Kick-off: desktop robot arm for schools

A regional schools authority is tendering for a small desktop robot arm with three turning joints and a two-jaw gripper, for pupils aged 10 to 14. We expect to supply 200 a year. Pupils steer it by eye, and should be able to see its drives at work.

What it must do:
- Pick up 30 g from the desk it stands on, 140 mm from its turning axis, and grip blocks up to 25 mm wide.
- Turn round and round at the base without winding anything up. Half a turn may take 3 s; raising the arm through 90° may take 5 s.
- Keep its pose when it is switched off or runs flat.
- Stand free on the desk, unclamped, without tipping. The base must turn within a 110 mm square, and the arm may weigh 400 g at most, since pupils carry trays of them.
- Press no harder than 15 N with either jaw, as fingers will get in.
- Last a 45-minute lesson without a mains lead, and draw no more than 16 W with every drive stalled.

It must work with what the schools have: 2.4 GHz handsets, laptops with USB-C, and 8.4 V, 0.5 A chargers with a two-pole plug of 2.5 mm pitch. Charging and programming mustn't need anything opened. It is used and stored in dry rooms between 5 and 35 °C.

Schools break things. The tender asks for any single spare within a week, with no minimum order.

The price ceiling is €120, so materials and bought parts should stay under €60, and there is no budget to speak of for tooling.

We have filament and resin printers, a laser cutter, a small mill and lathe, a sheet-metal brake and an electronics bench. Outside firms mould, cast, turn and cut for us, assemble boards, and supply the usual hobby and industrial components.

## Design

I start with the load. The grip point must get down to the desk 140 mm from the turning axis with 30 g. I put the shoulder 58.6 mm above the desk and 24.7 mm off the axis, with 69 mm from shoulder to elbow and 73 mm from elbow to grip point. With the arm straight and sloping down 19°, the jaws' lower corners touch the desk and the grip point is at 24.7 + 142 × cos 19° = 159 mm.

Held level, 30 g at 142 mm is 0.042 N m at the shoulder. The links and their servos roughly double that, so I plan on 0.09 N m there and 0.03 N m at the elbow.

**Holding a pose with the power off**

The €60 points to hobby servos of the 9 g class: 0.15 N m at stall, 0.7 A, 500°/s unloaded. Larger ones would also draw more at stall, against a limit of 16 W. Driven directly, the shoulder servo would hold 60% of its stall torque all lesson, and the arm would drop when switched off. Spur gears cure the first fault but not the second. So shoulder and elbow get a single-start worm of module 1 and a 20-tooth wheel, 15.5 mm apart.

At 20:1 the joints turn at 25°/s unloaded, so 90° takes 3.6 s, or about 4 s under load, as 0.09 / (20 × 0.3) = 0.015 N m is a tenth of the servo's stall torque. A 40-tooth wheel would need over 7 s. The lead angle is atan(1/11) = 5.2°. With greased PLA at a friction of 0.1 the mesh locks up to about 6.1°, so it should hold, but narrowly.

Half a turn of a joint is ten turns of its worm. A positional servo can't do that, so these servos turn continuously and report no position. The pupil's eye closes the loop, and I save the encoders.

The receiver holds every servo to 0.35 A, half its stall current, and so to 0.075 N m. The jaws set that figure. At an efficiency of 0.3 a worm then gives 0.075 × 20 × 0.3 = 0.45 N m at the joint and 45 N on the teeth. A hobby servo's shaft shouldn't take 45 N endways. Each worm therefore floats on its spline, and a 1.6 mm collar at its free end runs in a 1.9 mm groove that takes thrust both ways, at about 45 N / 40 mm² = 1.1 MPa.

The limit also settles the power. Four servos at 0.35 A and the controller's 0.35 A make 1.75 A at 5 V. Through a 90% converter that is 9.7 W. Without the limit it would be 17.5 W.

**Nothing across the turning joint**

A base servo in the plinth would be the obvious layout, but then the leads to everything above would wind up. I put battery, receiver board and base servo in the turning drum instead. The servo's 14-tooth pinion walks round 70 inner teeth in the plinth. No lead crosses, and slip rings aren't needed. At 5:1 the drum turns at 100°/s, so half a turn takes 1.8 s unloaded, with 0.075 × 5 × 0.8 = 0.3 N m at stall.

The drum, 94 mm across, slides on a greased ledge. A retainer screwed to it from below is its Ø22 journal, and the retainer's cone lets it lift only 0.3 mm.

**Standing free**

With the arm level, the load is 167 − 42.6 = 124 mm outside the line of the feet. A steel ballast plate would help, but it eats into the 400 g and adds a part. I make the plinth 94 mm square, put two feet near the edge of each side, and print it at 75% fill. I estimate that it tips at about 45 g in the jaws.

**The arm and its gripper**

The upper arm is an L with legs of 63 and 29 mm. Arm and forearm are both 28.6 mm deep, so the short leg lets the forearm fold back above the long one. I could keep the elbow servo in the drum and drive through rods, but that saves only 9 g at 41 mm, or 0.004 N m. The servo goes between the arm's two halves. Each wheel is part of the link it turns, so no key adds play, and runs on a fixed Ø11.8 axle in a reamed Ø12 bore.

In the gripper a 16-tooth pinion of module 0.8 drives two racks, one above and one below. Each jaw carries a rack and a guide bar, and both jaws are one shape. Each moves 15 mm, which needs 134° of the positional grip servo. With something held between them, and without friction, each jaw could press 0.075 N m / 6.4 mm / 2 = 5.9 N; I expect about 3 N after the guide's friction, which holds 30 g at a friction of 0.3 / (2 × 3) = 0.05. A jaw blocked alone gets the whole 11.7 N, so a further 2:1 reduction could overstep the 15 N.

**Making 200 a year**

There are 17 plastic shapes. Even at €1,500 a mould, tooling would add €128 to each arm in the first year, more than its price. Filament printing in PLA needs no tooling, and a single spare costs no more than a piece in a batch. Whether our printers manage 200 × 19 = 3,800 pieces a year has to be worked out from their hours. PLA is cheap, stiff enough, and softens only near 60 °C.

Printing shapes the parts. Wheels lie flat so that their teeth lie in the layers, and axles stand upright so that they come out round. The drum's lid ledge rests on a 45° corbel. Worms and pinions are solid; the nozzle can't form the servo's 21 fine spline teeth, so I broach those seats. Windows in both sides of the arm and in the forearm show the elbow and grip drives, and the worms and pinions are yellow. A closed post would hide the shoulder's drive, so its round top has a window 14 mm long that shows the wheel between the arm's plates. At 5 mm it is too narrow for a finger, and the teeth lie 3 mm deep in it. It is open toward the arm's far plate, so it prints without a roof.

I buy the servos, a 7.4 V, 800 mAh pack of two cells to suit the charger, a radio controller with USB-C, a switch module with a charging socket, connectors, feet and screws. The receiver board is FR4, assembled outside.

**Leads, assembly and service**

The grip lead arches over the elbow, runs through the upper arm and makes a free loop to the deck. The elbow lead arches over the shoulder. All four plugs stand in a 19.5 × 20 mm opening in the lid.

The gripper goes together first. It and the post, with their drives, are laid into the arm's open far half, the grip lead into its channel, and the near half closes it. The arm is lowered into the filled drum and screwed from below; then the drum goes onto the plinth and the retainer follows from underneath. The near half and its two pins come off alone for repairs. The battery cover has one screw. With the arm raised and the plugs pulled, the lid slides out and frees the board.

**Check against the memo**

- Pick-up at 140 mm: met, 159 mm. Torque for 30 g: met, 0.09 N m needed against 0.45 / 3 = 0.15 N m steady.
- 25 mm blocks: met, 30 mm between the jaws' flat lands.
- Endless turning: met. Half a turn in 3 s and 90° in 5 s: met by calculation, 1.8 s unloaded and about 4 s loaded. The ledge's drag, about 0.3 kg × 9.81 × 0.1 × 46 mm = 0.014 N m, hardly slows the base's 0.3 N m.
- Pose with power off: missed at the grip, which has no worm and may let its block go. It needs a spring that closes the jaws, with a place and a force still to be worked out: enough for 30 g, yet within the 15 − 11.7 = 3.3 N that the servo's push on a blocked jaw leaves. Shoulder and elbow are to be tested, as the locking margin is thin. On a level desk no weight turns the base.
- Tipping: to be tested, about 45 g estimated.
- 110 mm square: met; the switch lever sweeps a 99 mm circle.
- 400 g: estimated at 300 g, to be weighed.
- 15 N a jaw: met by calculation, 5.9 N at most for a finger between the jaws. Where one jaw alone is blocked, it gets the servo's whole torque: 0.15 N m / 6.4 mm = 23.4 N before friction at the full 0.7 A. The limit of 0.35 A makes it 11.7 N, and is the same for every servo, so it holds whichever lead is plugged in where. A stalled servo then has only 5 × 0.35 / 0.7 = 2.5 V, so both the force and whether its electronics keep running are to be tested.
- 16 W: met by calculation, 9.7 W.
- 45 minutes: to be tested. The pack's 5.9 Wh allows an average of about 7.9 W.
- Handset, charger and laptop: provided for, with charging and USB-C through the drum's wall; the radio link is to be tested.
- Dry rooms, 5 to 35 °C: not shown. The room leaves PLA about 25 K, but a stalled servo adds 2.5 V × 0.35 A = 0.9 W in its pocket, so the gripper housing's warmth has to be measured at 35 °C.
- Visible drives: missed in part. Elbow and grip show, and so does the shoulder's wheel, through the window in the post. The base pinion is hidden under the drum. A window in the plinth would cut the base's ring of teeth, so I ask the schools authority whether three drives in view are enough.
- Spares within a week: met for printed pieces, each a matter of hours; not yet for bought parts and receiver boards, which need a small stock.
- €60 and €120: not costed; the parts list has to be priced. Printing, hobby servos and the lack of encoders serve them.

Some weak spots stay open. At stall, a simple spur-gear sum puts about 20 MPa in a worm drive's teeth where I would allow 23; lifting 30 g loads them to a fifth of stall. A limit of 0.5 A would give about 29 MPa. Notches and fatigue have yet to go into that sum. I estimate some 4° of play at each worm joint. The arm's weight takes it up, except where a link passes over its axis. There the jaws can swing by 142 mm × tan 4° = 10 mm, and a trial must show whether the worms' float and backlash have to shrink. The servo plugs are unkeyed and alike, so a swapped lead moves the wrong joint. They need matching marks on plug and board before release, and each axis must be tried slowly after plugging in. The slide switch is the only stop, and it turns with the drum, so I ask the authority whether it will do. The controller must also halt the drives when the radio link drops.

**A block let go**

The jaw spring is not in the model that follows. It holds up the release.

design.py (build123d, millimetres) builds the pieces and their assembly, and ends with product, the parts list, where each made piece names the folder of its shop programs. Its other words: bodies: what moves as one, the first standing still; joins: how the copies of a body hold; joints: a tree, each at 0 in the pose drawn; stops: copies that meet at the end of a range; couples: gears, screws, belts and cables; cables: drawn only; order: each copy with the way it comes from, and how far; show: about six seconds of the product at work; yearly: how many are made in a year; spec: the ratings, loads, sizes and flows of such a product; lead: screwed in along its way; drives: what moves each axis; tools: tool points with their payload. Part 1 of 2:

FILE: design.py
"""CyberBrick desktop arm: a printed three-axis arm with a rack-and-pinion gripper, on four 9 g servos."""
import math

from build123d import *


# ---- Fits and fasteners; printed faces that are clamped together lie a whole number of layers above the bed
RUN = 0.3  # gap between printed faces that move
SEAT = 0.2  # room round a part that lies in a pocket
PUSH = 0.1  # room a side in a spigot or key
PLAY = 0.1  # room a side in a journal
LEAD_IN = 0.4
PILOT_D, CLEAR_D, HEAD_D, HEAD_H = 1.7, 2.3, 4.4, 1.8  # holes for 2 mm tapping screws
SPIGOT_D, SPIGOT_H = 4.6, 1.2  # centres two halves at each of their screws
LONG_SCREW, SHORT_SCREW, GEAR_SCREW = 8, 7, 5

# ---- 9 g servo: ears' underside at z = 0, output along +z, lead at +x
SERVO_L, SERVO_W, SERVO_AXIS = 22.8, 12.2, 6.1
SERVO_UP, SERVO_DOWN = 6.8, 15.9
EARS_L, EAR_T, EAR_PITCH, EAR_HOLE_D = 32.3, 2.5, 27.8, 2
COLLAR_D, COLLAR_H, COVER_D, COVER_X = 11.6, 4, 5.6, -6.6
SPLINE_D, SPLINE_ROOT_D, SPLINE_H, SPLINE_TEETH, SPLINE_THREAD = 4.8, 4.3, 3, 21, 4
CORE_D, LEAD_NOTCH = 1.1, (0.6, 5)  # one core of the flat lead; its way past a window's edge
EAR_PILOT = SHORT_SCREW - EAR_T + 0.7
SERVO_MID = SERVO_AXIS - SERVO_L / 2
EAR_HOLES = [SERVO_MID - EAR_PITCH / 2, SERVO_MID + EAR_PITCH / 2]
COLLAR_TOP = SERVO_UP + COLLAR_H
SPLINE_TOP = COLLAR_TOP + SPLINE_H
LEAD_Z = 4 - SERVO_DOWN
GEAR_Z = COLLAR_TOP + RUN  # inner face of a gear on the spline
SPLINE_PLAY, GEAR_W = 0.02, 5  # a broached seat; the screw bears GEAR_W above the inner face
PINION_SEAT, WORM_SEAT = SPLINE_TOP - GEAR_Z, SPLINE_H + 1  # a worm floats on its spline, so that the servo gives torque and takes no thrust
SERVO_STALL, SERVO_SPEED = 0.15, 500  # N m; degrees a second, without load
SERVO_VOLTS, STALL_AMPS, LIMIT_AMPS = 5, 0.7, 0.35  # the receiver holds every servo to this limit, so that a jaw blocked alone stays under 15 N
SERVO_LIMITED = SERVO_STALL * LIMIT_AMPS / STALL_AMPS  # N m
CASE_SCREW_D, CASE_SCREW_IN, CASE_SCREW_SUNK = 1.8, 1, 1.4  # heads in the corners of the floor

# ---- Gears
PRESSURE = 20
WORM_M, WORM_D, WHEEL_TEETH = 1, 11, 20
WORM_LEAD = math.pi * WORM_M
THREAD_T, WORM_BACKLASH = WORM_LEAD / 2 + 0.1, 0.2  # the thread is loaded across its layers, so it is the thicker, and the backlash comes off the wheel's teeth
WORM_L, WORM_TURNS = 12.4, 3
JOURNAL_D, JOURNAL_L, THRUST_D, THRUST_T = 7.4, 1.8, 11, 1.6  # neck and thrust collar at the worm's free end
END_FLOAT = RUN  # of the collar in its groove, both as printed
THREAD_ENDS = (END_FLOAT / 2, WORM_L - END_FLOAT / 2 - RUN)  # at either end of its float the worm runs clear of servo and wall, so that the collar alone takes thrust
WORM_END = WORM_L / 2 + JOURNAL_L + THRUST_T + END_FLOAT  # from the wheel's axis to the wall that the collar bears on
WORM_CENTRES = (WORM_D + WORM_M * WHEEL_TEETH) / 2
WORM_MID = GEAR_Z + WORM_L / 2  # from the servo's ears to the wheel's axis
WORM_ROOM = WORM_D / 2 + WORM_M + RUN
WHEEL_R = WORM_M * (WHEEL_TEETH / 2 + 1)
WHEEL_FACE, THROAT, TEETH_END, WHEEL_FOOT = -3.6, (0, 1.1, 2.2, 3.2), 5.2, 6.6  # from the worm's axis toward the link that carries the wheel
WHEEL_ROOM = WHEEL_R + 0.4
WHEEL_LEAD = math.pi * WHEEL_TEETH * WORM_D  # of its helical teeth
PIVOT_D = 12  # reamed, so that the links run on their axles with little play
AXLE_D, KEY, KEY_R, AXLE_WEB, DRAW = PIVOT_D - 2 * PLAY, 6, 1, 2, 0.4  # the axles, the pins' square shanks, and the gap over which their screws draw
BASE_M, BASE_TEETH, RING_TEETH, BASE_SHIFT = 1, 14, 70, 0.35
BASE_CENTRES = BASE_M * (RING_TEETH - BASE_TEETH) / 2
GRIP_M, GRIP_TEETH, GRIP_SHIFT = 0.8, 16, 0.3
GRIP_R = GRIP_M * GRIP_TEETH / 2
THINNING = 0.12  # off each tooth, for backlash
SPUR_EFFICIENCY, WORM_EFFICIENCY = 0.8, 0.3  # greased PLA, friction 0.1; the worm's includes its journal and thrust collar

# ---- Pose
PLINTH_TURN, SHOULDER_ANGLE, FOREARM_ANGLE, JAW_OPEN = -6, 20, 12, 10.3

# ---- Plinth
PLINTH_W, PLINTH_R = 94, 20
PLINTH_Z, UPRIGHT_Z, FLARE_Z, PLINTH_FLOOR_Z = 1, 11, 21, 3.4
WELL_R, THRUST_R, RING_TOP = 41, 45.8, 14
HUB_D, BOSS_D, BOSS_TOP = 22, 38, 19.4
RETAINER_D, RETAINER_Z, RETAINER_RIM = 31, 1.4, 1
RETAINER_SCREW_R, RETAINER_WEB, CENTRE_D, CENTRE_H = 7.5, 3.6, 6, 3
FOOT_D, FOOT_H, FOOT_OUT = 6, 2.2, 42.6  # two feet at the edge of each side, so that it stands with 1.5 times its load at full reach

# ---- Drum, lid and battery cover
DRUM_R, DRUM_Z, DECK_Z, DECK_CHAMFER = 47, 21.4, 44, 1
WALL, DECK_T = 2.4, 2.8
FLOOR_Z, LEDGE_Z, INNER_R = DRUM_Z + WALL, DECK_Z - DECK_T, DRUM_R - WALL
LID_R, LID_FRONT, SEAM_Y, LEDGE_R = 42.5, -37.5, 6.6, 41
OPENING, OPENING_AT, OPENING_R = (19.5, 20), (-6, -23), 4
LID_SCREW, LID_BOSS_D = (15.5, 4.5), 5.4
COVER_SCREW, COVER_SUNK, TONGUE_X, TONGUE = (0, 41), 1, (21, 39), 2
DRUM_WINDOWS = [[(-21.3, 26.7), (-21.3, 34.8), (-8, 26.7)], [(-15, 38.5), (-1.7, 38.5), (-1.7, 30.4)]]  # y, z of the corners' centres
DRUM_WINDOW_R, DRUM_WINDOW_CHAMFER, THICK_WALL = 1.5, 0.5, (-38, 6)
BASE_SERVO_ANGLE, EAR_BOSS_H = -60, 5.6
PAD_D = 21
PACK_L, PACK_W, PACK_T, PACK_Y, SADDLE_X = 52, 28.6, 14.4, 21.9, 16  # two 14500 cells in a sleeve
PACK_Z, PACK_STOP = LEDGE_Z - SEAT - PACK_T / 2, (3, 8, 5.4)
SWITCH_ANGLE, SWITCH_R, MODULE_Z = -28, 41.4, 33  # middle of the module's outer board face; the lever stands 2 proud of the drum
MODULE_W, MODULE_H, SWITCH_Z, SWITCH_BODY, LEVER, LEVER_TRAVEL = 14, 16, 5, (4.4, 11.6, 4.4), (4.4, 2, 2), 2.5
MODULE_WALL, CHARGE_Z, PACK_SOCKET_Z = 1.6, -3, -0.5

# ---- Receiver board and what plugs into it
BOARD_T, BOARD_TOP = 1.6, 33.4
BOARD_OUTLINE = [(-30, -12), (-30, -26.5), (-24, -32), (-14.5, -32), (-14.5, -27), (-7.5, -27), (-7.5, -39), (3, -39), (3, -22.5), (25.7, -9.4),
                 (29.3, -15.6), (32, -15.6), (40.6, 2.6), (27.8, 9.8), (22.6, 0), (9.5, 0), (9.5, -12)]
BOARD_SCREWS = [(-26.3, -24.5), (-3, -36.2), (27.7, -6)]
PIN_PITCH, PIN, HEADER_HOLE_D = 2.54, 0.64, 1
SPRUNG = 0.04  # by which a contact or a plug's catch is tighter than its mate
HEADERS = [(-1.1, -28.4), (-4.2, -19.6)]  # each takes two servo plugs, which stand 1.8 clear of the arm's swing
PLUG = (2.5, 7.6, 14)
CONTROLLER_AT, CONTROLLER_ANGLE, CONTROLLER = (29.8, -2.6), 62, (22, 14, 1)
STRIP_H, USB_H, USB_PLUG = 1.5, 3.2, (12.35, 6.5)  # USB Type-C: the receptacle's height, and the largest body of a plug
SOCKET_PINS, SOCKET_PITCH, SOCKET_ROWS, SOCKET_H, SOCKET_HOLE_D = 8, 2, 11, 4.3, 0.8
POWER_AT, XH_PITCH, XH = (-20.8, -16.5), 2.5, (7.4, 7, 6.1)  # JST XH, two poles, side entry
XH_MOUTH, XH_GRIP = 9.2, 2.8

# ---- Upper arm: u along the long leg, v along the short one, from the shoulder's axis
SHOULDER_X, SHOULDER_Z = -24.7, 58.6
ARM_R, LONG_LEG, SHORT_LEG = 14.3, 63, 29
FRONT_Y, BACK_Y = -14, 12.4  # outer faces
SPLIT_Y = -3  # the halves meet on the elbow worm's axis
CHEEK_Y, NEAR_Y, FAR_Y, POST_SWEEP_R = -11.6, -9.4, 6.6, 21.3  # inner faces
ARM_WINDOWS = [[(28.2, 7.9), (47, 7.9), (47, -0.9)], [(16.2, 0.7), (34.6, -8.1), (14.4, -8.1)]]  # the corners' centres
ARM_WINDOW_R, WINDOW_CHAMFER = 1.8, 1.5
WORM_WINDOW, WORM_WINDOW_V = (14.2, 4.2), 11.8
WORM_V = SHORT_LEG - WORM_CENTRES
ARM_SCREWS, ARM_BOSS_D, ARM_WEB = [(24.4, 2.7), (68, 1), (59.5, -4.5)], 6.8, 3
ARM_WALL, HEEL_ROOM, BACK_CHAMFER = 2, (56.5, 4.6), 2
GROOVE_Y, GROOVE_DEPTH, GROOVE_V = (-7.2, -4.2), 1.4, 16  # round the elbow and down the back
STOP_T, STOP_V, STOP_Y = 4, 10.2, -0.6  # places the elbow servo's floor; the worm's thrust doesn't reach it
SLOT_Y, SLOT_V, CHANNEL_W = 2.6, 11, 1.6  # the grip lead is laid in here before the halves close
CHANNEL_U = LONG_LEG + WORM_END + 1.6
LUG_V, LUG_L, LUG_Y = (-8.6, -3.5), 6.8, -6.4  # takes the elbow servo's ear screw
ELBOW_PIN_D, ELBOW_PIN_RIM, ELBOW_NECK_D = 16, 2, 9  # a countersunk head
ELBOW_AXLE_Y, SHOULDER_KEY_Y, ELBOW_KEY_Y = SPLIT_Y + WHEEL_FACE - SEAT, -4.4, -3.2  # ends of the elbow's axle and of the pins' shanks
COIN_SLOT, COIN_DEPTH, COIN_ANGLE = (11, 2.6), 3, 101
SHOULDER_RANGE, ELBOW_RANGE = (-19, 159), (-12, 123)  # each within 3 degrees of its stops: the deck, and the V in the far half

# ---- Shoulder post
POST_Y = (CHEEK_Y + SEAT, FAR_Y - SEAT)
WORM_Z = SHOULDER_Z - WORM_CENTRES
POST_REAR = SHOULDER_X + WORM_MID - EAR_T
POST_SEAT_TOP, TENON_L, POST_SCREWS = 54.6, 6.5, [(-33, -2.5), (-20.5, -2.5)]
POST_WINDOW = (14, 5)  # shows the wheel; its width, up to the arm's far plate, is too narrow for a finger
CAP_Z, CAP_REAR, CAP_SCREWS = (28.5, 50.4), -20.5, [(-33.3, 32.6), (-24.7, 32.6)]  # the cap over the shoulder worm's collar

# ---- Forearm: from the elbow's axis, the jaws toward -u
HEAD_Y, BEAM_Y = 8.4, SPLIT_Y + WHEEL_FOOT
HEAD_U, GUIDE_U, GUIDE_V, LIP_V = -57.8, (-56.3, -49.6), 12.3, 9.8
GRIP_SERVO_U = -38.7
HOUSING_CORNERS = [(-10.9, ARM_R, 5), (-16.9, -5.1, 4.5), (-36.2, -5.1, 3.5), (-36.9, -ARM_R, 5)]  # u, v, radius
HOUSING_WINDOW = [(-48.3, 10, 2.2), (-18, 10, 2.2), (-20.4, -0.3, 2.2), (-35.2, -0.3, 5), (-40.6, -4.4, 2)]
HOUSING_CHAMFER, POCKET_U, POCKET_V = 1.7, (-48.6, -20.6), 11.3
FOREARM_SCREWS = [(-45.3, -10.2), (-16.8, 9)]

# ---- Jaw: the gripping face on y = 0
JAW_T, JAW_V, JAW_TIP, NOSE_R, JAW_CHAMFER = 9.2, 12, -82.6, 15, 1.5
HOLLOW_U, HOLLOW_R, HOLLOW_DEPTH = -70.6, 14, 2.5  # it leaves a flat land of 4 at the tip
TOOL_U = JAW_TIP + 10
BAR_T, BAR_V, BAR_L = 2.3, 8, 28
RACK_T, RACK_L, RACK_TEETH, RACK_STOP = 3.7, 30.4, range(-2, 7), 0.45  # the end block stands RACK_STOP above the teeth
NOTCH_V, NOTCH_RUN, WEB_KNEES = -6.8, 2.4, (5.4, -5.8)
PINION_ROOM_R, JAW_STROKE = 7.8, 15
GRIP_FORCE = 3  # N on each jaw at stall, after the guide's friction

RIGHT, UP, BACK = Vector(1, 0, 0), Vector(0, 0, 1), Vector(0, 1, 0)
STANDING = (Align.CENTER, Align.CENTER, Align.MIN)
HANGING = (Align.CENTER, Align.CENTER, Align.MAX)

# ---- Where the links and servos lie
UPPER_ARM = Pos(SHOULDER_X, 0, SHOULDER_Z) * Rot(0, -SHOULDER_ANGLE, 0)
FOREARM = UPPER_ARM * Pos(LONG_LEG, 0, SHORT_LEG) * Rot(0, SHOULDER_ANGLE + FOREARM_ANGLE, 0)
BASE_SERVO = Rot(0, 0, BASE_SERVO_ANGLE) * Location(Plane((BASE_CENTRES, 0, DRUM_Z), -BACK, -UP))
SHOULDER_SERVO = Location(Plane((SHOULDER_X + WORM_MID, 0, WORM_Z), UP, -RIGHT))
ELBOW_SERVO = Location(Plane((LONG_LEG - WORM_MID, SPLIT_Y, WORM_V), UP, RIGHT))  # in the upper arm
GRIP_SERVO = Location(Plane((GRIP_SERVO_U, 0, 0), -UP, -RIGHT))  # in the forearm
SWITCH = Rot(0, 0, SWITCH_ANGLE) * Pos(-SWITCH_R, 0, MODULE_Z)
PACK_SOCKET = Location(Plane((BOARD_T, 0, PACK_SOCKET_Z), BACK, RIGHT))  # on the switch module, open upward
POWER_SOCKET = Pos(*POWER_AT, BOARD_TOP) * Rot(0, 0, 90)
CONTROLLER_SEAT = Pos(*CONTROLLER_AT, BOARD_TOP) * Rot(0, 0, CONTROLLER_ANGLE)  # the USB port looks along +x
ALONG_Y = Rot(-90, 0, 0)  # turns +z to +y
FEET = [Vector(FOOT_OUT, hand * (PLINTH_W / 2 - PLINTH_R)).rotate(Axis.Z, turn) for turn in range(0, 360, 90) for hand in (-1, 1)]
RETAINER_SCREWS = [(RETAINER_SCREW_R * math.cos(a), RETAINER_SCREW_R * math.sin(a)) for a in (0, math.tau / 3, -math.tau / 3)]


# ---- Shared features
def level(z):
    return Plane.XY.offset(z)


def side(y):
    """The sketch plane (x, z) at y."""
    return Plane.XZ.offset(-y)


def across(sketch, y0, y1, mode=Mode.ADD):
    """Extrudes a flat sketch in (x, z) from y0 to y1."""
    extrude(side(y0) * sketch, amount=y1 - y0, dir=BACK, mode=mode)


def block(x, y, z, mode=Mode.ADD):
    """A box between two values on each axis."""
    with Locations((sum(x) / 2, sum(y) / 2, sum(z) / 2)):
        Box(*(abs(b - a) for a, b in (x, y, z)), mode=mode)


def bore(place, d, depth, lead_in=0, mode=Mode.SUBTRACT):
    """A round hole from place along its -z, with a chamfered mouth."""
    with Locations(place):
        Cylinder(d / 2, depth, align=HANGING, mode=mode)
        if lead_in:
            Cone(d / 2, d / 2 + lead_in, lead_in, align=HANGING, mode=mode)


def from_far(u, y, v):
    return Pos(u, y, v) * ALONG_Y


def from_near(u, y, v):
    return Pos(u, y, v) * Rot(90, 0, 0)


def from_below(x, y, z):
    return Pos(x, y, z) * Rot(180, 0, 0)


def screw_seat(place, sunk, through):
    """Counterbore and clearance hole for a pan head."""
    bore(place, HEAD_D, sunk)
    bore(place, CLEAR_D, through)


def spigot(u, y, v, depth):
    """A centring spigot toward +y, round a pilot hole."""
    with Locations(from_far(u, y, v)):
        Cone(SPIGOT_D / 2, SPIGOT_D / 2 - PUSH, SPIGOT_H, align=STANDING)
    bore(from_far(u, y + SPIGOT_H, v), PILOT_D, depth + SPIGOT_H)


def spigot_seat(u, y, v):
    bore(from_near(u, y, v), SPIGOT_D + 2 * PUSH, SPIGOT_H + SEAT, RUN)


def key_socket(place, depth):
    """The square hole for a pivot pin's shank, from place along its -z."""
    with BuildSketch(mode=Mode.PRIVATE) as square:
        RectangleRounded(KEY + 2 * PUSH, KEY + 2 * PUSH, KEY_R)
    with BuildSketch(mode=Mode.PRIVATE) as mouth:
        RectangleRounded(KEY + 2 * (PUSH + RUN), KEY + 2 * (PUSH + RUN), KEY_R + RUN)
    extrude(Plane(place) * square.sketch, amount=-depth, mode=Mode.SUBTRACT)
    loft([Plane(place) * mouth.sketch, Plane(place).offset(-RUN) * square.sketch], mode=Mode.SUBTRACT)


def axle(x, z, root_y, end_y):
    """A fixed axle that is part of the piece it stands on."""
    place = from_far if end_y > root_y else from_near
    with BuildPart(mode=Mode.PRIVATE) as stub:
        Cylinder(AXLE_D / 2, abs(end_y - root_y), align=STANDING)
        chamfer(stub.edges().sort_by(Axis.Z)[-1], LEAD_IN)
    add(place(x, root_y, z) * stub.part)


def pin_seat(x, z, mouth_y, key_y):
    """Takes a pivot pin's shank from the near side, and its screw from the far side through the axle."""
    key_socket(from_near(x, mouth_y, z), key_y + DRAW - mouth_y)
    screw_seat(from_far(x, BACK_Y, z), BACK_Y - key_y - DRAW - AXLE_WEB, BACK_Y - key_y)


def outline(corners):
    """A polygon whose corners (x, y) or (x, y, radius) are sharp or rounded."""
    with BuildSketch(mode=Mode.PRIVATE) as shape:
        Polygon(*[c[:2] for c in corners], align=None)
        for x, y, radius in (c for c in corners if len(c) == 3):
            fillet(shape.vertices().sort_by_distance((x, y, 0))[0], radius)
    return shape.sketch


def window(centres, radius):
    """A triangular window round its corners' centres."""
    with BuildSketch(mode=Mode.PRIVATE) as shape:
        Polygon(*centres, align=None)
        offset(amount=radius)
    return shape.sketch


def gear_outline(module, teeth, shift, thinning, addendum, dedendum):
    """Involute teeth, the first on +x."""
    angle = math.radians(PRESSURE)
    pitch_r = module * teeth / 2
    base_r, tip_r, root_r = pitch_r * math.cos(angle), pitch_r + module * (shift + addendum), pitch_r + module * (shift - dedendum)
    start_r = max(base_r, root_r)

    def flank(r, hand, tooth=0):
        roll = math.acos(min(1, base_r / r))
        half = (math.pi / 2 + 2 * shift * math.tan(angle) - thinning / module) / teeth + math.tan(angle) - angle - math.tan(roll) + roll
        turn = math.tau * tooth / teeth + hand * half
        return r * math.cos(turn), r * math.sin(turn)

    with BuildLine(mode=Mode.PRIVATE) as tooth:
        for hand in (-1, 1):
            ThreePointArc(*(flank(r, hand) for r in (start_r, (start_r + tip_r) / 2, tip_r)))
            if root_r < start_r:
                Line(flank(root_r, hand), flank(start_r, hand))
        RadiusArc(flank(tip_r, -1), flank(tip_r, 1), -tip_r)
        RadiusArc(flank(root_r, 1), flank(root_r, -1, 1), -root_r)
    return Face(Wire([edge.rotate(Axis.Z, 360 * k / teeth) for k in range(teeth) for edge in tooth.edges()]))


def wheel_section(z):
    """The wheel's teeth as the worm would hob them at z from its axis, the first on +x."""
    slope, rise, pitch_r = math.tan(math.radians(PRESSURE)), WORM_LEAD / math.tau, WORM_M * WHEEL_TEETH / 2
    deepest, root_r = math.sqrt((WORM_D / 2 + WORM_M) ** 2 - z * z), WORM_CENTRES - math.sqrt((WORM_D / 2 + 1.2 * WORM_M) ** 2 - z * z)
    polar = lambda r, turn: (r * math.cos(turn), r * math.sin(turn))

    def touch(x, hand):
        """Radius and angle at which the wheel meets that point of the thread's flank which lies x from the worm's axis."""
        r, depth = math.hypot(x, z), x - WORM_D / 2
        along = hand * ((WORM_LEAD - THREAD_T - WORM_BACKLASH) / 2 + (r - WORM_D / 2) * slope) + rise * math.atan2(z, x)
        meets = -depth / (hand * slope * x / r - rise * z / r**2)
        return math.hypot(pitch_r - depth, meets), math.atan2(meets, pitch_r - depth) - (meets - along) / pitch_r

    flanks = [[p for k in range(200) if (p := touch(deepest - k * WORM_M / 100, hand))[0] < WHEEL_R] for hand in (-1, 1)]
    with BuildLine(mode=Mode.PRIVATE) as tooth:
        for flank in flanks:
            Line(polar(root_r, flank[0][1]), polar(*flank[0]))
            ThreePointArc(polar(*flank[0]), polar(*flank[2 * len(flank) // 3]), polar(WHEEL_R, flank[-1][1]))
        RadiusArc(polar(WHEEL_R, flanks[0][-1][1]), polar(WHEEL_R, flanks[1][-1][1]), -WHEEL_R)
        RadiusArc(polar(root_r, flanks[1][0][1]), polar(root_r, flanks[0][0][1] + math.tau / WHEEL_TEETH), -root_r)
    return Pos(0, 0, z) * Face(Wire([edge.rotate(Axis.Z, 360 * k / WHEEL_TEETH) for k in range(WHEEL_TEETH) for edge in tooth.edges()]))


def driven_hub(worm_y, back_y):
    """A worm wheel that is part of its link, so that no key has play, and the bore in which both run on their axle.
    Toward the link the teeth wrap the worm, for contact along a line, and end in a solid rim; their free half is plain helical, so that they slide into mesh"""
    screwed = lambda face, by: Pos(0, 0, by) * Rot(0, 0, 360 * by / WHEEL_LEAD) * face
    throat = [wheel_section(z) for z in THROAT]
    with BuildPart(mode=Mode.PRIVATE) as wheel:
        loft([screwed(throat[0], WHEEL_FACE), *throat, screwed(throat[-1], TEETH_END - THROAT[-1])], ruled=True)
        bore(Pos(0, 0, WHEEL_FOOT), 2 * (WHEEL_R + PUSH), WHEEL_FOOT - TEETH_END, mode=Mode.ADD)
    add(from_far(0, worm_y, 0) * wheel.part)
    for mouth in (from_near(0, worm_y + WHEEL_FACE, 0), from_far(0, back_y, 0)):
        bore(mouth, PIVOT_D, back_y - worm_y - WHEEL_FACE, LEAD_IN)


def spline_corners(play=0):
    """The 9 g servo's standard spline: 21 teeth on 4.8 mm."""
    radii = (SPLINE_D / 2 + play, SPLINE_ROOT_D / 2 + play)
    return [tuple(Vector(radii[k % 2], 0).rotate(Axis.Z, 180 * k / SPLINE_TEETH))[:2] for k in range(2 * SPLINE_TEETH)]


def spline_seat(depth, mouth=0):
    """Takes a servo's spline from below; the nozzle can't form these teeth, so they are broached"""
    extrude(outline(spline_corners(SPLINE_PLAY)), amount=depth, dir=UP, mode=Mode.SUBTRACT)
    bore(from_below(0, 0, mouth), SPLINE_ROOT_D, LEAD_IN, LEAD_IN)


def pinion_hub():
    """A spline seat, and the hole for the servo's M2 screw."""
    spline_seat(PINION_SEAT)
    bore(Pos(0, 0, GEAR_W), CLEAR_D, GEAR_W)


def servo_room(place, y0, y1):
    """Pocket for a servo that lies on its side, between y0 and y1 of the link."""
    with BuildSketch(mode=Mode.PRIVATE) as room:
        with Locations((SERVO_MID, (SERVO_UP - SERVO_DOWN) / 2)):
            Rectangle(SERVO_L + 2 * SEAT, SERVO_UP + SERVO_DOWN + 2 * SEAT)
        with Locations((SERVO_MID, EAR_T / 2)):
            Rectangle(EARS_L + 2 * SEAT, EAR_T + 2 * PUSH)
        with Locations((COVER_X - COVER_D / 2 - SEAT, SERVO_UP)):
            Rectangle((COLLAR_D + COVER_D) / 2 - COVER_X + 2 * SEAT, COLLAR_H + SEAT, align=Align.MIN)
    flat = place * (Plane.XZ * room.sketch)
    extrude(Pos(0, y0 - place.position.Y, 0) * flat, amount=y1 - y0, dir=BACK, mode=Mode.SUBTRACT)


def worm_room(place):
    """Room for a worm, the journal for its neck, and the groove whose two walls take its thrust either way."""
    neck = GEAR_Z + WORM_L
    groove = neck + JOURNAL_L
    with BuildSketch(Plane.XZ, mode=Mode.PRIVATE) as room:
        bore_r, groove_r = JOURNAL_D / 2 + PLAY, THRUST_D / 2 + PLAY
        Polygon((0, COLLAR_TOP), (WORM_ROOM, COLLAR_TOP), (WORM_ROOM, neck), (bore_r + RUN, neck), (bore_r, neck + RUN), (bore_r, groove),
                (groove_r, groove), (groove_r, WORM_MID + WORM_END), (0, WORM_MID + WORM_END), align=None)
    add(place * revolve(room.sketch, Axis.Z, mode=Mode.PRIVATE), mode=Mode.SUBTRACT)


def edges_at(part, y):
    return part.edges().filter_by(lambda e: all(abs(e.position_at(t).Y - y) < 1e-4 for t in (0, 0.5, 1)))


# ---- Base
def make_plinth():
    half = PLINTH_W / 2
    with BuildPart() as plinth:
        with BuildSketch(level(PLINTH_Z)):
            RectangleRounded(PLINTH_W, PLINTH_W, PLINTH_R)
        extrude(amount=UPRIGHT_Z - PLINTH_Z)
        chamfer(plinth.edges().group_by(Axis.Z)[0], RUN)
        # The flare: each side and corner of the square runs into its own arc of the circle
        square = plinth.faces().sort_by(Axis.Z)[-1].outer_wire()
        on_circle = lambda p: Vector(p.X, p.Y).normalized() * half + UP * FLARE_Z
        circle = Wire([Edge.make_three_point_arc(*(on_circle(e @ t) for t in (0, 0.5, 1))) for e in square.order_edges()])
        add(Solid.make_loft([square, circle], ruled=True))
        with Locations((0, 0, FLARE_Z)):  # greased ledge that carries the drum
            Cylinder(THRUST_R, DRUM_Z - FLARE_Z, align=STANDING)
        bore(Pos(0, 0, DRUM_Z), 2 * WELL_R, DRUM_Z - RING_TOP, LEAD_IN)
        ring = gear_outline(BASE_M, RING_TEETH, BASE_SHIFT, -2 * THINNING, 1.25, 0.85)  # inner teeth
        extrude(level(PLINTH_FLOOR_Z) * ring, amount=RING_TOP - PLINTH_FLOOR_Z, dir=UP, mode=Mode.SUBTRACT)
        seat_r, bore_r, seat_z = RETAINER_D / 2 + SEAT, HUB_D / 2 + SEAT, RETAINER_Z + RETAINER_RIM + PUSH
        with Locations((0, 0, PLINTH_FLOOR_Z)):  # journal and conical seat for the retainer
            Cylinder(BOSS_D / 2, BOSS_TOP - PLINTH_FLOOR_Z, align=STANDING)
        with BuildSketch(Plane.XZ):
            Polygon((0, PLINTH_Z), (seat_r, PLINTH_Z), (seat_r, seat_z), (bore_r, seat_z + seat_r - bore_r), (bore_r, BOSS_TOP), (0, BOSS_TOP), align=None)
        revolve(axis=Axis.Z, mode=Mode.SUBTRACT)
        with BuildSketch(level(PLINTH_Z)):  # seats for the feet
            with Locations(*FEET):
                Circle(FOOT_D / 2 + SEAT)
        extrude(amount=FOOT_H - PLINTH_Z, mode=Mode.SUBTRACT)
    return plinth.part


def make_retainer():
    """The drum's journal; its cone keeps the drum from lifting"""
    rim_z, hub_r, pilot_r, pilot_z = RETAINER_Z + RETAINER_RIM, HUB_D / 2, CENTRE_D / 2, DRUM_Z + CENTRE_H
    with BuildPart() as retainer:
        with BuildSketch(Plane.XZ):
            Polygon((0, RETAINER_Z), (RETAINER_D / 2, RETAINER_Z), (RETAINER_D / 2, rim_z), (hub_r, rim_z + RETAINER_D / 2 - hub_r),
                    (hub_r, DRUM_Z - LEAD_IN), (hub_r - LEAD_IN, DRUM_Z), (pilot_r, DRUM_Z), (pilot_r, pilot_z - LEAD_IN), (pilot_r - LEAD_IN, pilot_z), (0, pilot_z), align=None)
        revolve(axis=Axis.Z)
        for x, y in RETAINER_SCREWS:
            screw_seat(from_below(x, y, RETAINER_Z), DRUM_Z - RETAINER_WEB - RETAINER_Z, DRUM_Z - RETAINER_Z)
    return retainer.part


def make_base_pinion():
    """Walks round the plinth's inner teeth, 5 to 1"""
    with BuildPart() as pinion:
        extrude(gear_outline(BASE_M, BASE_TEETH, BASE_SHIFT, THINNING, 0.85, 1.25), amount=GEAR_W, dir=UP)
        pinion_hub()
    return pinion.part


def make_drum():
    corbel_z, front, far = LEDGE_Z - 1.2, LID_FRONT - SEAT, 2 * DRUM_R
    pad_top = WORM_Z + SERVO_AXIS - SERVO_L - SEAT
    with BuildPart(mode=Mode.PRIVATE) as room:  # under the lid: its ledge stands on a 45 degree corbel
        with BuildSketch(Plane.XZ):
            Polygon((0, FLOOR_Z), (INNER_R, FLOOR_Z), (INNER_R, corbel_z - INNER_R + LEDGE_R), (LEDGE_R, corbel_z), (LEDGE_R, LEDGE_Z),
                    (LID_R + SEAT, LEDGE_Z), (LID_R + SEAT, DECK_Z), (0, DECK_Z), align=None)
        revolve(axis=Axis.Z)
        across(outline([(front, DECK_Z), (front, corbel_z), (-DRUM_R, corbel_z - DRUM_R - front), (-DRUM_R, DECK_Z)]), -far, far, Mode.SUBTRACT)
        with BuildSketch(Plane.XZ.rotated((0, 0, THICK_WALL[0]))):  # the wall is thick round the windows
            with Locations((LEDGE_R, FLOOR_Z)):
                Rectangle(DRUM_R - LEDGE_R, LEDGE_Z - FLOOR_Z, align=Align.MIN)
        revolve(axis=Axis.Z, revolution_arc=THICK_WALL[1] - THICK_WALL[0], mode=Mode.SUBTRACT)
    with BuildPart(mode=Mode.PRIVATE) as bay:  # under the battery cover
        with Locations((0, 0, FLOOR_Z)):
            Cylinder(INNER_R, DECK_Z - FLOOR_Z, align=STANDING)
        block((-far, far), (-far, SEAM_Y), (0, far), Mode.SUBTRACT)
    with BuildPart() as drum:
        with Locations((0, 0, DRUM_Z)):
            Cylinder(DRUM_R, DECK_Z - DRUM_Z, align=STANDING)
        chamfer(drum.edges().sort_by(Axis.Z)[-1], DECK_CHAMFER)
        chamfer(drum.edges().sort_by(Axis.Z)[0], RUN)
        add([room.part, bay.part], mode=Mode.SUBTRACT)
        block((-far, far), (SEAM_Y, far), (LEDGE_Z, DECK_Z), Mode.SUBTRACT)
        for centres in DRUM_WINDOWS:
            extrude(Plane.YZ.offset(DRUM_R) * window(centres, DRUM_WINDOW_R), amount=DRUM_R / 3, dir=-RIGHT, mode=Mode.SUBTRACT)
        chamfer(drum.edges(Select.LAST).filter_by(lambda e: all(math.hypot((e @ t).X, (e @ t).Y) > DRUM_R - 0.01 for t in (0, 0.5, 1)) and e.center().Y < 0), DRUM_WINDOW_CHAMFER)

        # Pad under the shoulder servo, which takes the retainer's pilot and screws
        bore(Pos(0, 0, pad_top), PAD_D, pad_top - FLOOR_Z, mode=Mode.ADD)
        bore(from_below(0, 0, DRUM_Z), CENTRE_D + 2 * PUSH, pad_top - DRUM_Z, LEAD_IN)
        for x, y in RETAINER_SCREWS:
            bore(Pos(x, y, pad_top), PILOT_D, pad_top - DRUM_Z)

        # Mortise for the post, and room for the servo's lower ear and its screw
        ear_x, height = POST_REAR + EAR_T, (DRUM_Z, pad_top)
        block((POST_REAR - TENON_L - PUSH, POST_REAR + PUSH), (POST_Y[0] - PUSH, POST_Y[1] + PUSH), height, Mode.SUBTRACT)
        block((POST_REAR, ear_x + RUN), (-SERVO_W / 2 - SEAT, SERVO_W / 2 + SEAT), height, Mode.SUBTRACT)
        block((ear_x, ear_x + HEAD_H + SEAT), (-HEAD_D / 2, HEAD_D / 2), height, Mode.SUBTRACT)
        for x, y in POST_SCREWS:
            bore(Pos(x, y, FLOOR_Z), CLEAR_D, WALL)

        # Collar for the base servo, which goes in from below
        with Locations(BASE_SERVO * Pos(SERVO_MID, 0, 0)):
            Box(EARS_L + 1, SERVO_W + 3.6, EAR_BOSS_H, align=HANGING)
            with Locations((-SEAT, 0, 0)):
                Box(SERVO_L + 4 * SEAT, SERVO_W + 2 * SEAT, EAR_BOSS_H, align=HANGING, mode=Mode.SUBTRACT)
            with Locations((SERVO_L / 2 + SEAT, 0, 0)):  # the lead passes here
                Box(2 * LEAD_NOTCH[0], LEAD_NOTCH[1], EAR_BOSS_H, align=HANGING, mode=Mode.SUBTRACT)
        for x in EAR_HOLES:
            bore(BASE_SERVO * Pos(x, 0, 0), PILOT_D, EAR_BOSS_H)

        # Pillars for the board, the lid and the battery cover
        for x, y, top in [*((*at, BOARD_TOP - BOARD_T) for at in BOARD_SCREWS), (*LID_SCREW, LEDGE_Z), (*COVER_SCREW, LEDGE_Z)]:
            bore(Pos(x, y, top), LID_BOSS_D, top - FLOOR_Z, mode=Mode.ADD)
            bore(Pos(x, y, top), PILOT_D, SHORT_SCREW)
        block((-1, 1), (COVER_SCREW[1] + 2, INNER_R + 1), (FLOOR_Z, LEDGE_Z))

        # Saddles and end stops for the battery
        with BuildSketch(Plane.YZ, mode=Mode.PRIVATE) as saddle:
            with Locations((PACK_Y, FLOOR_Z)):
                Rectangle(PACK_W + 1.6, PACK_Z - FLOOR_Z - 3, align=(Align.CENTER, Align.MIN))
            with Locations((PACK_Y, PACK_Z)):
                SlotOverall(PACK_W + 2 * PUSH, PACK_T + 2 * PUSH, mode=Mode.SUBTRACT)
        for hand in (-1, 1):
            extrude(Pos(hand * SADDLE_X, 0, 0) * saddle.sketch, amount=1, both=True)
            end = hand * (PACK_L / 2 + RUN)
            block((end, end + hand * PACK_STOP[0]), (PACK_Y, PACK_Y + PACK_STOP[1]), (FLOOR_Z, FLOOR_Z + PACK_STOP[2]))

        # Slots for the switch module, with windows for its switch and charging socket
        top, half = LEDGE_Z - MODULE_Z, MODULE_W / 2
        with Locations(SWITCH):
            block((SWITCH_R - INNER_R - 1, BOARD_T + MODULE_WALL), (-half - MODULE_WALL, half + MODULE_WALL), (FLOOR_Z - MODULE_Z, top))
            block((-PUSH, BOARD_T + PUSH), (-half - PUSH, half + PUSH), (-MODULE_H / 2, top), Mode.SUBTRACT)
            block((0, BOARD_T + MODULE_WALL), (1 - half, half - 1), (-MODULE_H / 2, top), Mode.SUBTRACT)
            for width, sill in ((SWITCH_BODY[1], SWITCH_Z - SWITCH_BODY[2] / 2), (XH[0], CHARGE_Z - XH[2] / 2)):
                block((-DRUM_R, 0), (-width / 2 - SEAT, width / 2 + SEAT), (sill - SEAT, top), Mode.SUBTRACT)

        # Way through the far wall for a USB-C plug
        with Locations(CONTROLLER_SEAT):
            sill = SOCKET_H + STRIP_H - USB_H / 2 - USB_PLUG[1] / 2 - RUN
            block((CONTROLLER[0] / 2, DRUM_R), (-USB_PLUG[0] / 2 - RUN, USB_PLUG[0] / 2 + RUN), (sill, LEDGE_Z - BOARD_TOP), Mode.SUBTRACT)

        slot = PLUG[1] / 2 + 2 * SEAT  # the elbow lead's way down, wide enough for its plug
        block((front - 3.2, front + 1), (-slot, slot), (PACK_Z, DECK_Z), Mode.SUBTRACT)
    return drum.part


def make_lid():
    """With the arm raised and the plugs pulled it lifts by its thickness and slides out, which frees board and controller."""
    far, seam = 2 * DRUM_R, SEAM_Y - PUSH
    under_arm = 2 * math.sqrt(ARM_R**2 - (SHOULDER_Z - DECK_Z - DECK_T - SEAT) ** 2)
    with BuildPart() as lid:
        with BuildSketch(level(LEDGE_Z)):
            Circle(LID_R)
            with Locations((LID_FRONT, seam)):
                Rectangle(far, far, align=(Align.MIN, Align.MAX), mode=Mode.INTERSECT)
            with Locations(LID_SCREW):
                Circle(HEAD_D / 2 + 1.2)
            with Locations((POST_REAR + SEAT, POST_Y[0] - SEAT), (POST_REAR + EAR_T + SERVO_DOWN + RUN, -SERVO_W / 2 - SEAT)):
                Rectangle(far, far, align=(Align.MAX, Align.MIN), mode=Mode.SUBTRACT)
            with Locations((POST_REAR + EAR_T - LEAD_Z - 0.7, -SERVO_W / 2)):  # the shoulder lead's way down
                RectangleRounded(4.6, 5, 0.8, mode=Mode.SUBTRACT)
            with Locations((SHOULDER_X, FRONT_Y - RUN)):  # room to rise past the arm's round end
                Rectangle(under_arm, -FRONT_Y, align=(Align.CENTER, Align.MIN), mode=Mode.SUBTRACT)
            with Locations(OPENING_AT):
                RectangleRounded(*OPENING, OPENING_R, mode=Mode.SUBTRACT)
        extrude(amount=DECK_T)
        chamfer(lid.faces().sort_by(Axis.Z)[-1].inner_wires()[0].edges(), LEAD_IN)
        screw_seat(Pos(*LID_SCREW, DECK_Z), HEAD_H, DECK_T)
        undercut = outline([(seam, LEDGE_Z), (seam - TONGUE - PUSH, LEDGE_Z), (seam, LEDGE_Z + TONGUE + PUSH)])  # for the cover's tongue
        extrude(Plane.YZ.offset(TONGUE_X[0] - RUN) * undercut, amount=TONGUE_X[1] - TONGUE_X[0] + 2 * RUN, dir=RIGHT, mode=Mode.SUBTRACT)
    return lid.part


def make_battery_cover():
    """Opened only to change the pack, which is rolled up on its near edge and lifted past the arm; it is charged in place."""
    far, seam = 2 * DRUM_R, SEAM_Y + PUSH
    with BuildPart() as cover:
        with Locations((0, 0, LEDGE_Z)):
            Cylinder(DRUM_R, DECK_T, align=STANDING)
        chamfer(cover.edges().sort_by(Axis.Z)[-1], DECK_CHAMFER)
        block((-far, far), (-far, seam), (0, far), Mode.SUBTRACT)
        bore(Pos(*LID_SCREW, DECK_Z), HEAD_D + 2.4 + 2 * SEAT, DECK_T)
        screw_seat(Pos(*COVER_SCREW, DECK_Z), COVER_SUNK, DECK_T)
        tongue = outline([(seam, LEDGE_Z), (seam - TONGUE, LEDGE_Z), (seam, LEDGE_Z + TONGUE)])  # slides under the lid
        extrude(Plane.YZ.offset(TONGUE_X[0]) * tongue, amount=TONGUE_X[1] - TONGUE_X[0], dir=RIGHT)
    return cover.part


# ---- Shoulder and elbow
def cap_outline(room=0):
    """Where the worm cap is let into the post's far side."""
    neck, low = SHOULDER_X - WORM_L / 2, WORM_Z - WORM_ROOM
    return outline([(LID_FRONT, CAP_Z[0] - room), (CAP_REAR + room, CAP_Z[0] - room), (CAP_REAR + room, low + room), (neck + room, low + room),
                    (neck + room, CAP_Z[1] + room), (LID_FRONT, CAP_Z[1] + room)])


def make_shoulder_post():
    """Its axle runs through the wheel and the arm's far plate; the shoulder pin carries the near plate."""
    with BuildSketch(mode=Mode.PRIVATE) as shape:
        with Locations((SHOULDER_X, SHOULDER_Z)):
            Circle(ARM_R)
        with Locations((LID_FRONT, FLOOR_Z)):
            Rectangle(POST_REAR - LID_FRONT, POST_SEAT_TOP - FLOOR_Z, align=Align.MIN)
        with Locations((POST_REAR, FLOOR_Z)):  # tenon in the drum's floor
            Rectangle(TENON_L, WALL - SEAT, align=Align.MAX)
    with BuildPart() as post:
        across(shape.sketch, *POST_Y)
        bore(from_far(SHOULDER_X, POST_Y[1], SHOULDER_Z), 2 * WHEEL_ROOM, POST_Y[1] - WHEEL_FACE + SEAT, LEAD_IN)
        block((SHOULDER_X - POST_WINDOW[0] / 2, SHOULDER_X + POST_WINDOW[0] / 2), (FAR_Y - POST_WINDOW[1], POST_Y[1]), (SHOULDER_Z, SHOULDER_Z + 2 * ARM_R), Mode.SUBTRACT)
        axle(SHOULDER_X, SHOULDER_Z, WHEEL_FACE - SEAT, BACK_Y)
        pin_seat(SHOULDER_X, SHOULDER_Z, POST_Y[0], SHOULDER_KEY_Y)
        with Locations(from_far(SHOULDER_X, SHOULDER_KEY_Y + DRAW, SHOULDER_Z)):  # lets the socket's roof print as straight bridges
            Box(KEY + 2 * PUSH, CLEAR_D, SEAT, align=STANDING, mode=Mode.SUBTRACT)
        worm_room(SHOULDER_SERVO)
        block((SHOULDER_X - WORM_L / 2, POST_REAR), (0, POST_Y[1]), (WORM_Z - WORM_ROOM, WORM_Z + WORM_ROOM), Mode.SUBTRACT)
        across(cap_outline(PUSH), 0, POST_Y[1], Mode.SUBTRACT)
        for x, z in CAP_SCREWS:
            spigot(x, 0, z, LONG_SCREW - ARM_WEB + 1)
        bore(SHOULDER_SERVO * Pos(0, 0, COLLAR_TOP), 2 * WORM_ROOM, COLLAR_TOP)
        servo_room(SHOULDER_SERVO * Pos(0, 0, -PUSH), -SERVO_W / 2 - SEAT, POST_Y[1])
        for x, depth in zip(EAR_HOLES, (EAR_PILOT, SHORT_SCREW)):  # the upper hole runs through
            bore(SHOULDER_SERVO * from_below(x, 0, EAR_T), PILOT_D, depth)
        for x, y in POST_SCREWS:
            bore(from_below(x, y, FLOOR_Z), PILOT_D, LONG_SCREW - WALL + 1)
    return post.part


def make_worm_cap():
    """The far half of the shoulder worm's journal and thrust groove"""
    with BuildPart() as cap:
        across(cap_outline(), 0, POST_Y[1])
        bore(from_far(SHOULDER_X, POST_Y[1], SHOULDER_Z), 2 * WHEEL_ROOM, POST_Y[1], LEAD_IN)
        worm_room(SHOULDER_SERVO)
        for x, z in CAP_SCREWS:
            screw_seat(from_far(x, POST_Y[1], z), POST_Y[1] - ARM_WEB, POST_Y[1])
            spigot_seat(x, 0, z)
    return cap.part


def make_worm():
    """Single start, right hand; whole turns from +x with blunt ends, so that no feather edge can break into the mesh."""
    tip_r, root_r, slope = WORM_D / 2 + WORM_M, WORM_D / 2 - 1.2 * WORM_M, math.tan(math.radians(PRESSURE))
    half = lambda r: THREAD_T / 2 - (r - WORM_D / 2) * slope
    with BuildPart(mode=Mode.PRIVATE) as thread:
        with BuildSketch(Plane.XZ):
            sunk = root_r - SEAT
            Polygon((sunk, -half(sunk)), (tip_r, -half(tip_r)), (tip_r, half(tip_r)), (sunk, half(sunk)), align=None)
        sweep(path=Edge.make_helix(WORM_LEAD, WORM_LEAD, WORM_D / 2), is_frenet=True)
    face, neck = THREAD_ENDS
    with BuildPart() as worm:
        Cylinder(root_r, WORM_L, rotation=(0, 0, 45), align=STANDING)
        for turn in range(WORM_TURNS):
            add(Pos(0, 0, WORM_L / 2 + (turn - WORM_TURNS / 2) * WORM_LEAD) * thread.part)
        split(bisect_by=level(face), keep=Keep.TOP)
        split(bisect_by=level(neck), keep=Keep.BOTTOM)
        with BuildSketch(Plane.XZ):  # neck and thrust collar
            collar, neck_r, collar_r = WORM_L + JOURNAL_L + END_FLOAT / 2, JOURNAL_D / 2, THRUST_D / 2
            Polygon((0, neck), (neck_r + RUN, neck), (neck_r, neck + RUN), (neck_r, collar), (collar_r - SEAT, collar), (collar_r, collar + SEAT),
                    (collar_r, collar + THRUST_T - RUN), (collar_r - RUN, collar + THRUST_T), (0, collar + THRUST_T), align=None)
        revolve(axis=Axis.Z)
        spline_seat(WORM_SEAT, face)
    return worm.part


def pin_shank(head, end_y):
    """From the head's top to end_y: a square, which keeps the pin from turning while its screw is driven"""
    length = end_y - FRONT_Y
    with BuildSketch(mode=Mode.PRIVATE) as shank:
        RectangleRounded(KEY, KEY, KEY_R)
    extrude(level(head) * shank.sketch, amount=length - head)
    chamfer(edges().group_by(Axis.Z)[-1] + edges().group_by(Axis.Z)[0], RUN)
    bore(Pos(0, 0, length), PILOT_D, LONG_SCREW - AXLE_WEB + RUN)


def make_shoulder_pin():
    """Screwed fast to the post in line with its axle: the journal of the arm's near plate."""
    with BuildPart() as pin:
        Cylinder(AXLE_D / 2, POST_Y[0] - FRONT_Y, align=STANDING)
        pin_shank(POST_Y[0] - FRONT_Y, SHOULDER_KEY_Y)
    return pin.part


def make_elbow_pin():
    """Draws the near plate onto the end of the elbow's axle, so that both plates carry it."""
    cone = (ELBOW_PIN_D - ELBOW_NECK_D) / 2
    with BuildPart() as pin:
        Cylinder(ELBOW_PIN_D / 2, ELBOW_PIN_RIM + cone, align=STANDING)
        chamfer(pin.edges().sort_by(Axis.Z)[-1], cone)
        pin_shank(ELBOW_PIN_RIM + cone, ELBOW_KEY_Y)
        with BuildSketch():
            SlotOverall(*COIN_SLOT, rotation=-COIN_ANGLE)
        extrude(amount=COIN_DEPTH, mode=Mode.SUBTRACT)
    return pin.part


def arm_outline(less=None):
    """The upper arm's L, without the sketch given."""
    with BuildSketch(mode=Mode.PRIVATE) as shape:
        SlotCenterPoint((LONG_LEG / 2, 0), (LONG_LEG, 0), 2 * ARM_R)
        SlotCenterPoint((LONG_LEG, SHORT_LEG / 2), (LONG_LEG, SHORT_LEG), 2 * ARM_R)
        if less:
            add(less, mode=Mode.SUBTRACT)
    return shape.sketch


def long_leg():
    """All that lies in front of the short leg."""
    return outline([(-LONG_LEG, -LONG_LEG), (LONG_LEG - ARM_R, -LONG_LEG), (LONG_LEG - ARM_R, LONG_LEG), (-LONG_LEG, LONG_LEG)])


def heel_room():
    """The hollow in the upper arm's corner"""
    with BuildSketch(mode=Mode.PRIVATE) as room:
        SlotCenterPoint((LONG_LEG, SHORT_LEG / 2), (LONG_LEG, SHORT_LEG), 2 * (ARM_R - ARM_WALL))
        with Locations(HEEL_ROOM):
            Rectangle(LONG_LEG, LONG_LEG, align=(Align.MIN, Align.MAX), mode=Mode.INTERSECT)
        with Locations(*ARM_SCREWS[1:]):
            Circle(ARM_BOSS_D / 2, mode=Mode.SUBTRACT)
    return room.sketch


def arm_windows(part, face_y, inner_y, shapes):
    """Windows through one side plate, chamfered outside."""
    for shape in shapes:
        across(shape, min(face_y, inner_y), max(face_y, inner_y), Mode.SUBTRACT)
    face = part.faces().sort_by(Axis.Y)[0 if face_y < 0 else -1]
    chamfer([edge for wire in face.inner_wires() for edge in wire.edges()], WINDOW_CHAMFER)

def make_near_half():
    with BuildSketch(mode=Mode.PRIVATE) as worm_window:
        with Locations((LONG_LEG, WORM_WINDOW_V)):
            SlotOverall(*WORM_WINDOW)
    with BuildPart() as half:
        across(arm_outline(), FRONT_Y, NEAR_Y)
        chamfer(edges_at(half, FRONT_Y), LEAD_IN)
        arm_windows(half, FRONT_Y, NEAR_Y, [worm_window.sketch, *(window(centres, ARM_WINDOW_R) for centres in ARM_WINDOWS)])
        bore(from_far(0, NEAR_Y, 0), 2 * POST_SWEEP_R, NEAR_Y - CHEEK_Y)
        across(arm_outline(long_leg()), NEAR_Y, SPLIT_Y)
        across(worm_window.sketch, NEAR_Y, SPLIT_Y - THRUST_D / 2, Mode.SUBTRACT)
        floor, rim = ARM_R - GROOVE_DEPTH, ARM_R + 1
        groove = Pos(LONG_LEG, 0, SHORT_LEG) * outline([(floor, GROOVE_Y[0]), (rim, GROOVE_Y[0]), (rim, GROOVE_Y[1] + rim - ARM_R), (floor, GROOVE_Y[1] - GROOVE_DEPTH)])
        revolve(groove, Axis((LONG_LEG, 0, SHORT_LEG), -BACK), 180, mode=Mode.SUBTRACT)
        extrude(groove, amount=SHORT_LEG - GROOVE_V, dir=-UP, mode=Mode.SUBTRACT)
        across(heel_room(), CHEEK_Y, SPLIT_Y, Mode.SUBTRACT)
        servo_room(ELBOW_SERVO, NEAR_Y, SPLIT_Y)
        worm_room(ELBOW_SERVO)
        bore(from_far(LONG_LEG, SPLIT_Y, SHORT_LEG), 2 * WHEEL_ROOM, SPLIT_Y - ELBOW_AXLE_Y, LEAD_IN)
        ear_u = LONG_LEG - WORM_MID + EAR_T
        block((ear_u, ear_u + LUG_L + SEAT), (LUG_Y - SEAT, SPLIT_Y), (LUG_V[0] - SEAT, LUG_V[1] + SEAT), Mode.SUBTRACT)
        bore(from_near(0, FRONT_Y, 0), PIVOT_D, SPLIT_Y - FRONT_Y, SEAT)
        rim = ELBOW_PIN_RIM - PUSH
        bore(from_near(LONG_LEG, FRONT_Y, SHORT_LEG), ELBOW_PIN_D + 2 * PUSH, rim)
        bore(from_near(LONG_LEG, FRONT_Y + rim, SHORT_LEG), ELBOW_NECK_D, SPLIT_Y - FRONT_Y, (ELBOW_PIN_D - ELBOW_NECK_D) / 2 + PUSH)
        bore(from_far(ARM_SCREWS[0][0], SPLIT_Y, ARM_SCREWS[0][1]), ARM_BOSS_D, SPLIT_Y - NEAR_Y, mode=Mode.ADD)
        for u, v in ARM_SCREWS:
            spigot(u, SPLIT_Y, v, LONG_SCREW - ARM_WEB + 1)
    return half.part


def make_far_half():
    back, ear_u = LONG_LEG + ARM_R, LONG_LEG - WORM_MID + EAR_T
    # The beam swings in a V whose sides touch its round root
    fold = 180 - SHOULDER_ANGLE - FOREARM_ANGLE
    swing = [Vector(1, 0).rotate(Axis.Z, fold - end) * LONG_LEG for end in ELBOW_RANGE]
    with BuildSketch(mode=Mode.PRIVATE) as beam_room:
        with Locations((LONG_LEG, SHORT_LEG)):
            Polygon((0, 0), swing[1], (0, LONG_LEG), swing[0], align=None)
        offset(amount=ARM_R + RUN)
    with BuildPart() as half:
        across(arm_outline(), FAR_Y, BACK_Y)
        chamfer(edges_at(half, BACK_Y), BACK_CHAMFER)
        servo_side, floor_u = SPLIT_Y + SERVO_W / 2 + SEAT, ear_u - EAR_T - SERVO_DOWN - SEAT
        block((floor_u, LONG_LEG - ARM_R), (servo_side, FAR_Y), (LUG_V[1], ARM_R))  # pad beside the servo
        block((floor_u - STOP_T, floor_u), (STOP_Y, FAR_Y), (STOP_V, ARM_R))
        arm_windows(half, BACK_Y, servo_side, [window(ARM_WINDOWS[0], ARM_WINDOW_R)])
        across(arm_outline(long_leg()), SPLIT_Y, FAR_Y)
        across(beam_room.sketch, SPLIT_Y, HEAD_Y + SEAT, Mode.SUBTRACT)
        across(heel_room(), SPLIT_Y, BACK_Y - WALL, Mode.SUBTRACT)
        servo_room(ELBOW_SERVO, SPLIT_Y, servo_side)
        worm_room(ELBOW_SERVO)
        block((ear_u, ear_u + LUG_L), (LUG_Y, SPLIT_Y + 3), LUG_V)
        bore(ELBOW_SERVO * from_below(EAR_HOLES[0], 0, EAR_T), PILOT_D, EAR_PILOT)
        # The grip lead's way: in at the back, round the heel, out under the servo
        block((CHANNEL_U, back), (SPLIT_Y, SLOT_Y), (SLOT_V, SHORT_LEG), Mode.SUBTRACT)
        block((CHANNEL_U, CHANNEL_U + CHANNEL_W), (SPLIT_Y, SLOT_Y), (0, SLOT_V), Mode.SUBTRACT)
        block((ear_u, LONG_LEG), (SPLIT_Y, SLOT_Y), (ARM_WALL - ARM_R, LUG_V[0]), Mode.SUBTRACT)
        driven_hub(0, BACK_Y)
        axle(LONG_LEG, SHORT_LEG, HEAD_Y + SEAT, ELBOW_AXLE_Y)
        pin_seat(LONG_LEG, SHORT_LEG, ELBOW_AXLE_Y, ELBOW_KEY_Y)
        bore(from_far(ARM_SCREWS[0][0], FAR_Y, ARM_SCREWS[0][1]), ARM_BOSS_D, FAR_Y - SPLIT_Y, mode=Mode.ADD)
        for u, v in ARM_SCREWS:
            screw_seat(from_far(u, BACK_Y, v), BACK_Y - SPLIT_Y - ARM_WEB, BACK_Y - SPLIT_Y)
            spigot_seat(u, SPLIT_Y, v)
    return half.part


# ---- Forearm and gripper
def jaw_guide():
    """The way for both racks and bars across the head, open in front between two lips."""
    block(GUIDE_U, (-HEAD_Y, HEAD_Y), (-GUIDE_V, GUIDE_V), Mode.SUBTRACT)
    block((HEAD_U, GUIDE_U[0]), (-HEAD_Y, HEAD_Y), (-LIP_V, LIP_V), Mode.SUBTRACT)
    servo_room(GRIP_SERVO, -SERVO_W / 2 - SEAT, SERVO_W / 2 + SEAT)


def make_forearm_beam():
    with BuildSketch(mode=Mode.PRIVATE) as shape:
        Circle(ARM_R)
        Rectangle(-HEAD_U, 2 * ARM_R, align=(Align.MAX, Align.CENTER))
    with BuildPart() as beam:
        across(shape.sketch, BEAM_Y, HEAD_Y)
        jaw_guide()
        driven_hub(SPLIT_Y, HEAD_Y)
        for u, v in FOREARM_SCREWS:
            screw_seat(from_far(u, HEAD_Y, v), HEAD_H, HEAD_Y - BEAM_Y)
            spigot_seat(u, BEAM_Y, v)
    return beam.part


def make_gripper_housing():
    wall_y = -SERVO_W / 2 - SEAT
    with BuildPart() as housing:
        across(outline([(HEAD_U, -ARM_R), (HEAD_U, ARM_R), *HOUSING_CORNERS]), -HEAD_Y, BEAM_Y)
        across(outline(HOUSING_WINDOW), -HEAD_Y, wall_y, Mode.SUBTRACT)
        chamfer(housing.faces().sort_by(Axis.Y)[0].inner_wires()[0].edges(), HOUSING_CHAMFER)
        jaw_guide()
        block(POCKET_U, (wall_y, BEAM_Y), (POCKET_V, ARM_R), Mode.SUBTRACT)
        block((GRIP_SERVO_U, POCKET_U[1]), (wall_y, BEAM_Y), (-SERVO_AXIS, ARM_R), Mode.SUBTRACT)
        for u, v in FOREARM_SCREWS:
            spigot(u, BEAM_Y, v, LONG_SCREW - 2)
    return housing.part


def make_grip_pinion():
    with BuildPart() as pinion:
        extrude(gear_outline(GRIP_M, GRIP_TEETH, GRIP_SHIFT, THINNING / 2, 0.9, 1.25), amount=GEAR_W, dir=UP)
        pinion_hub()
    return pinion.part
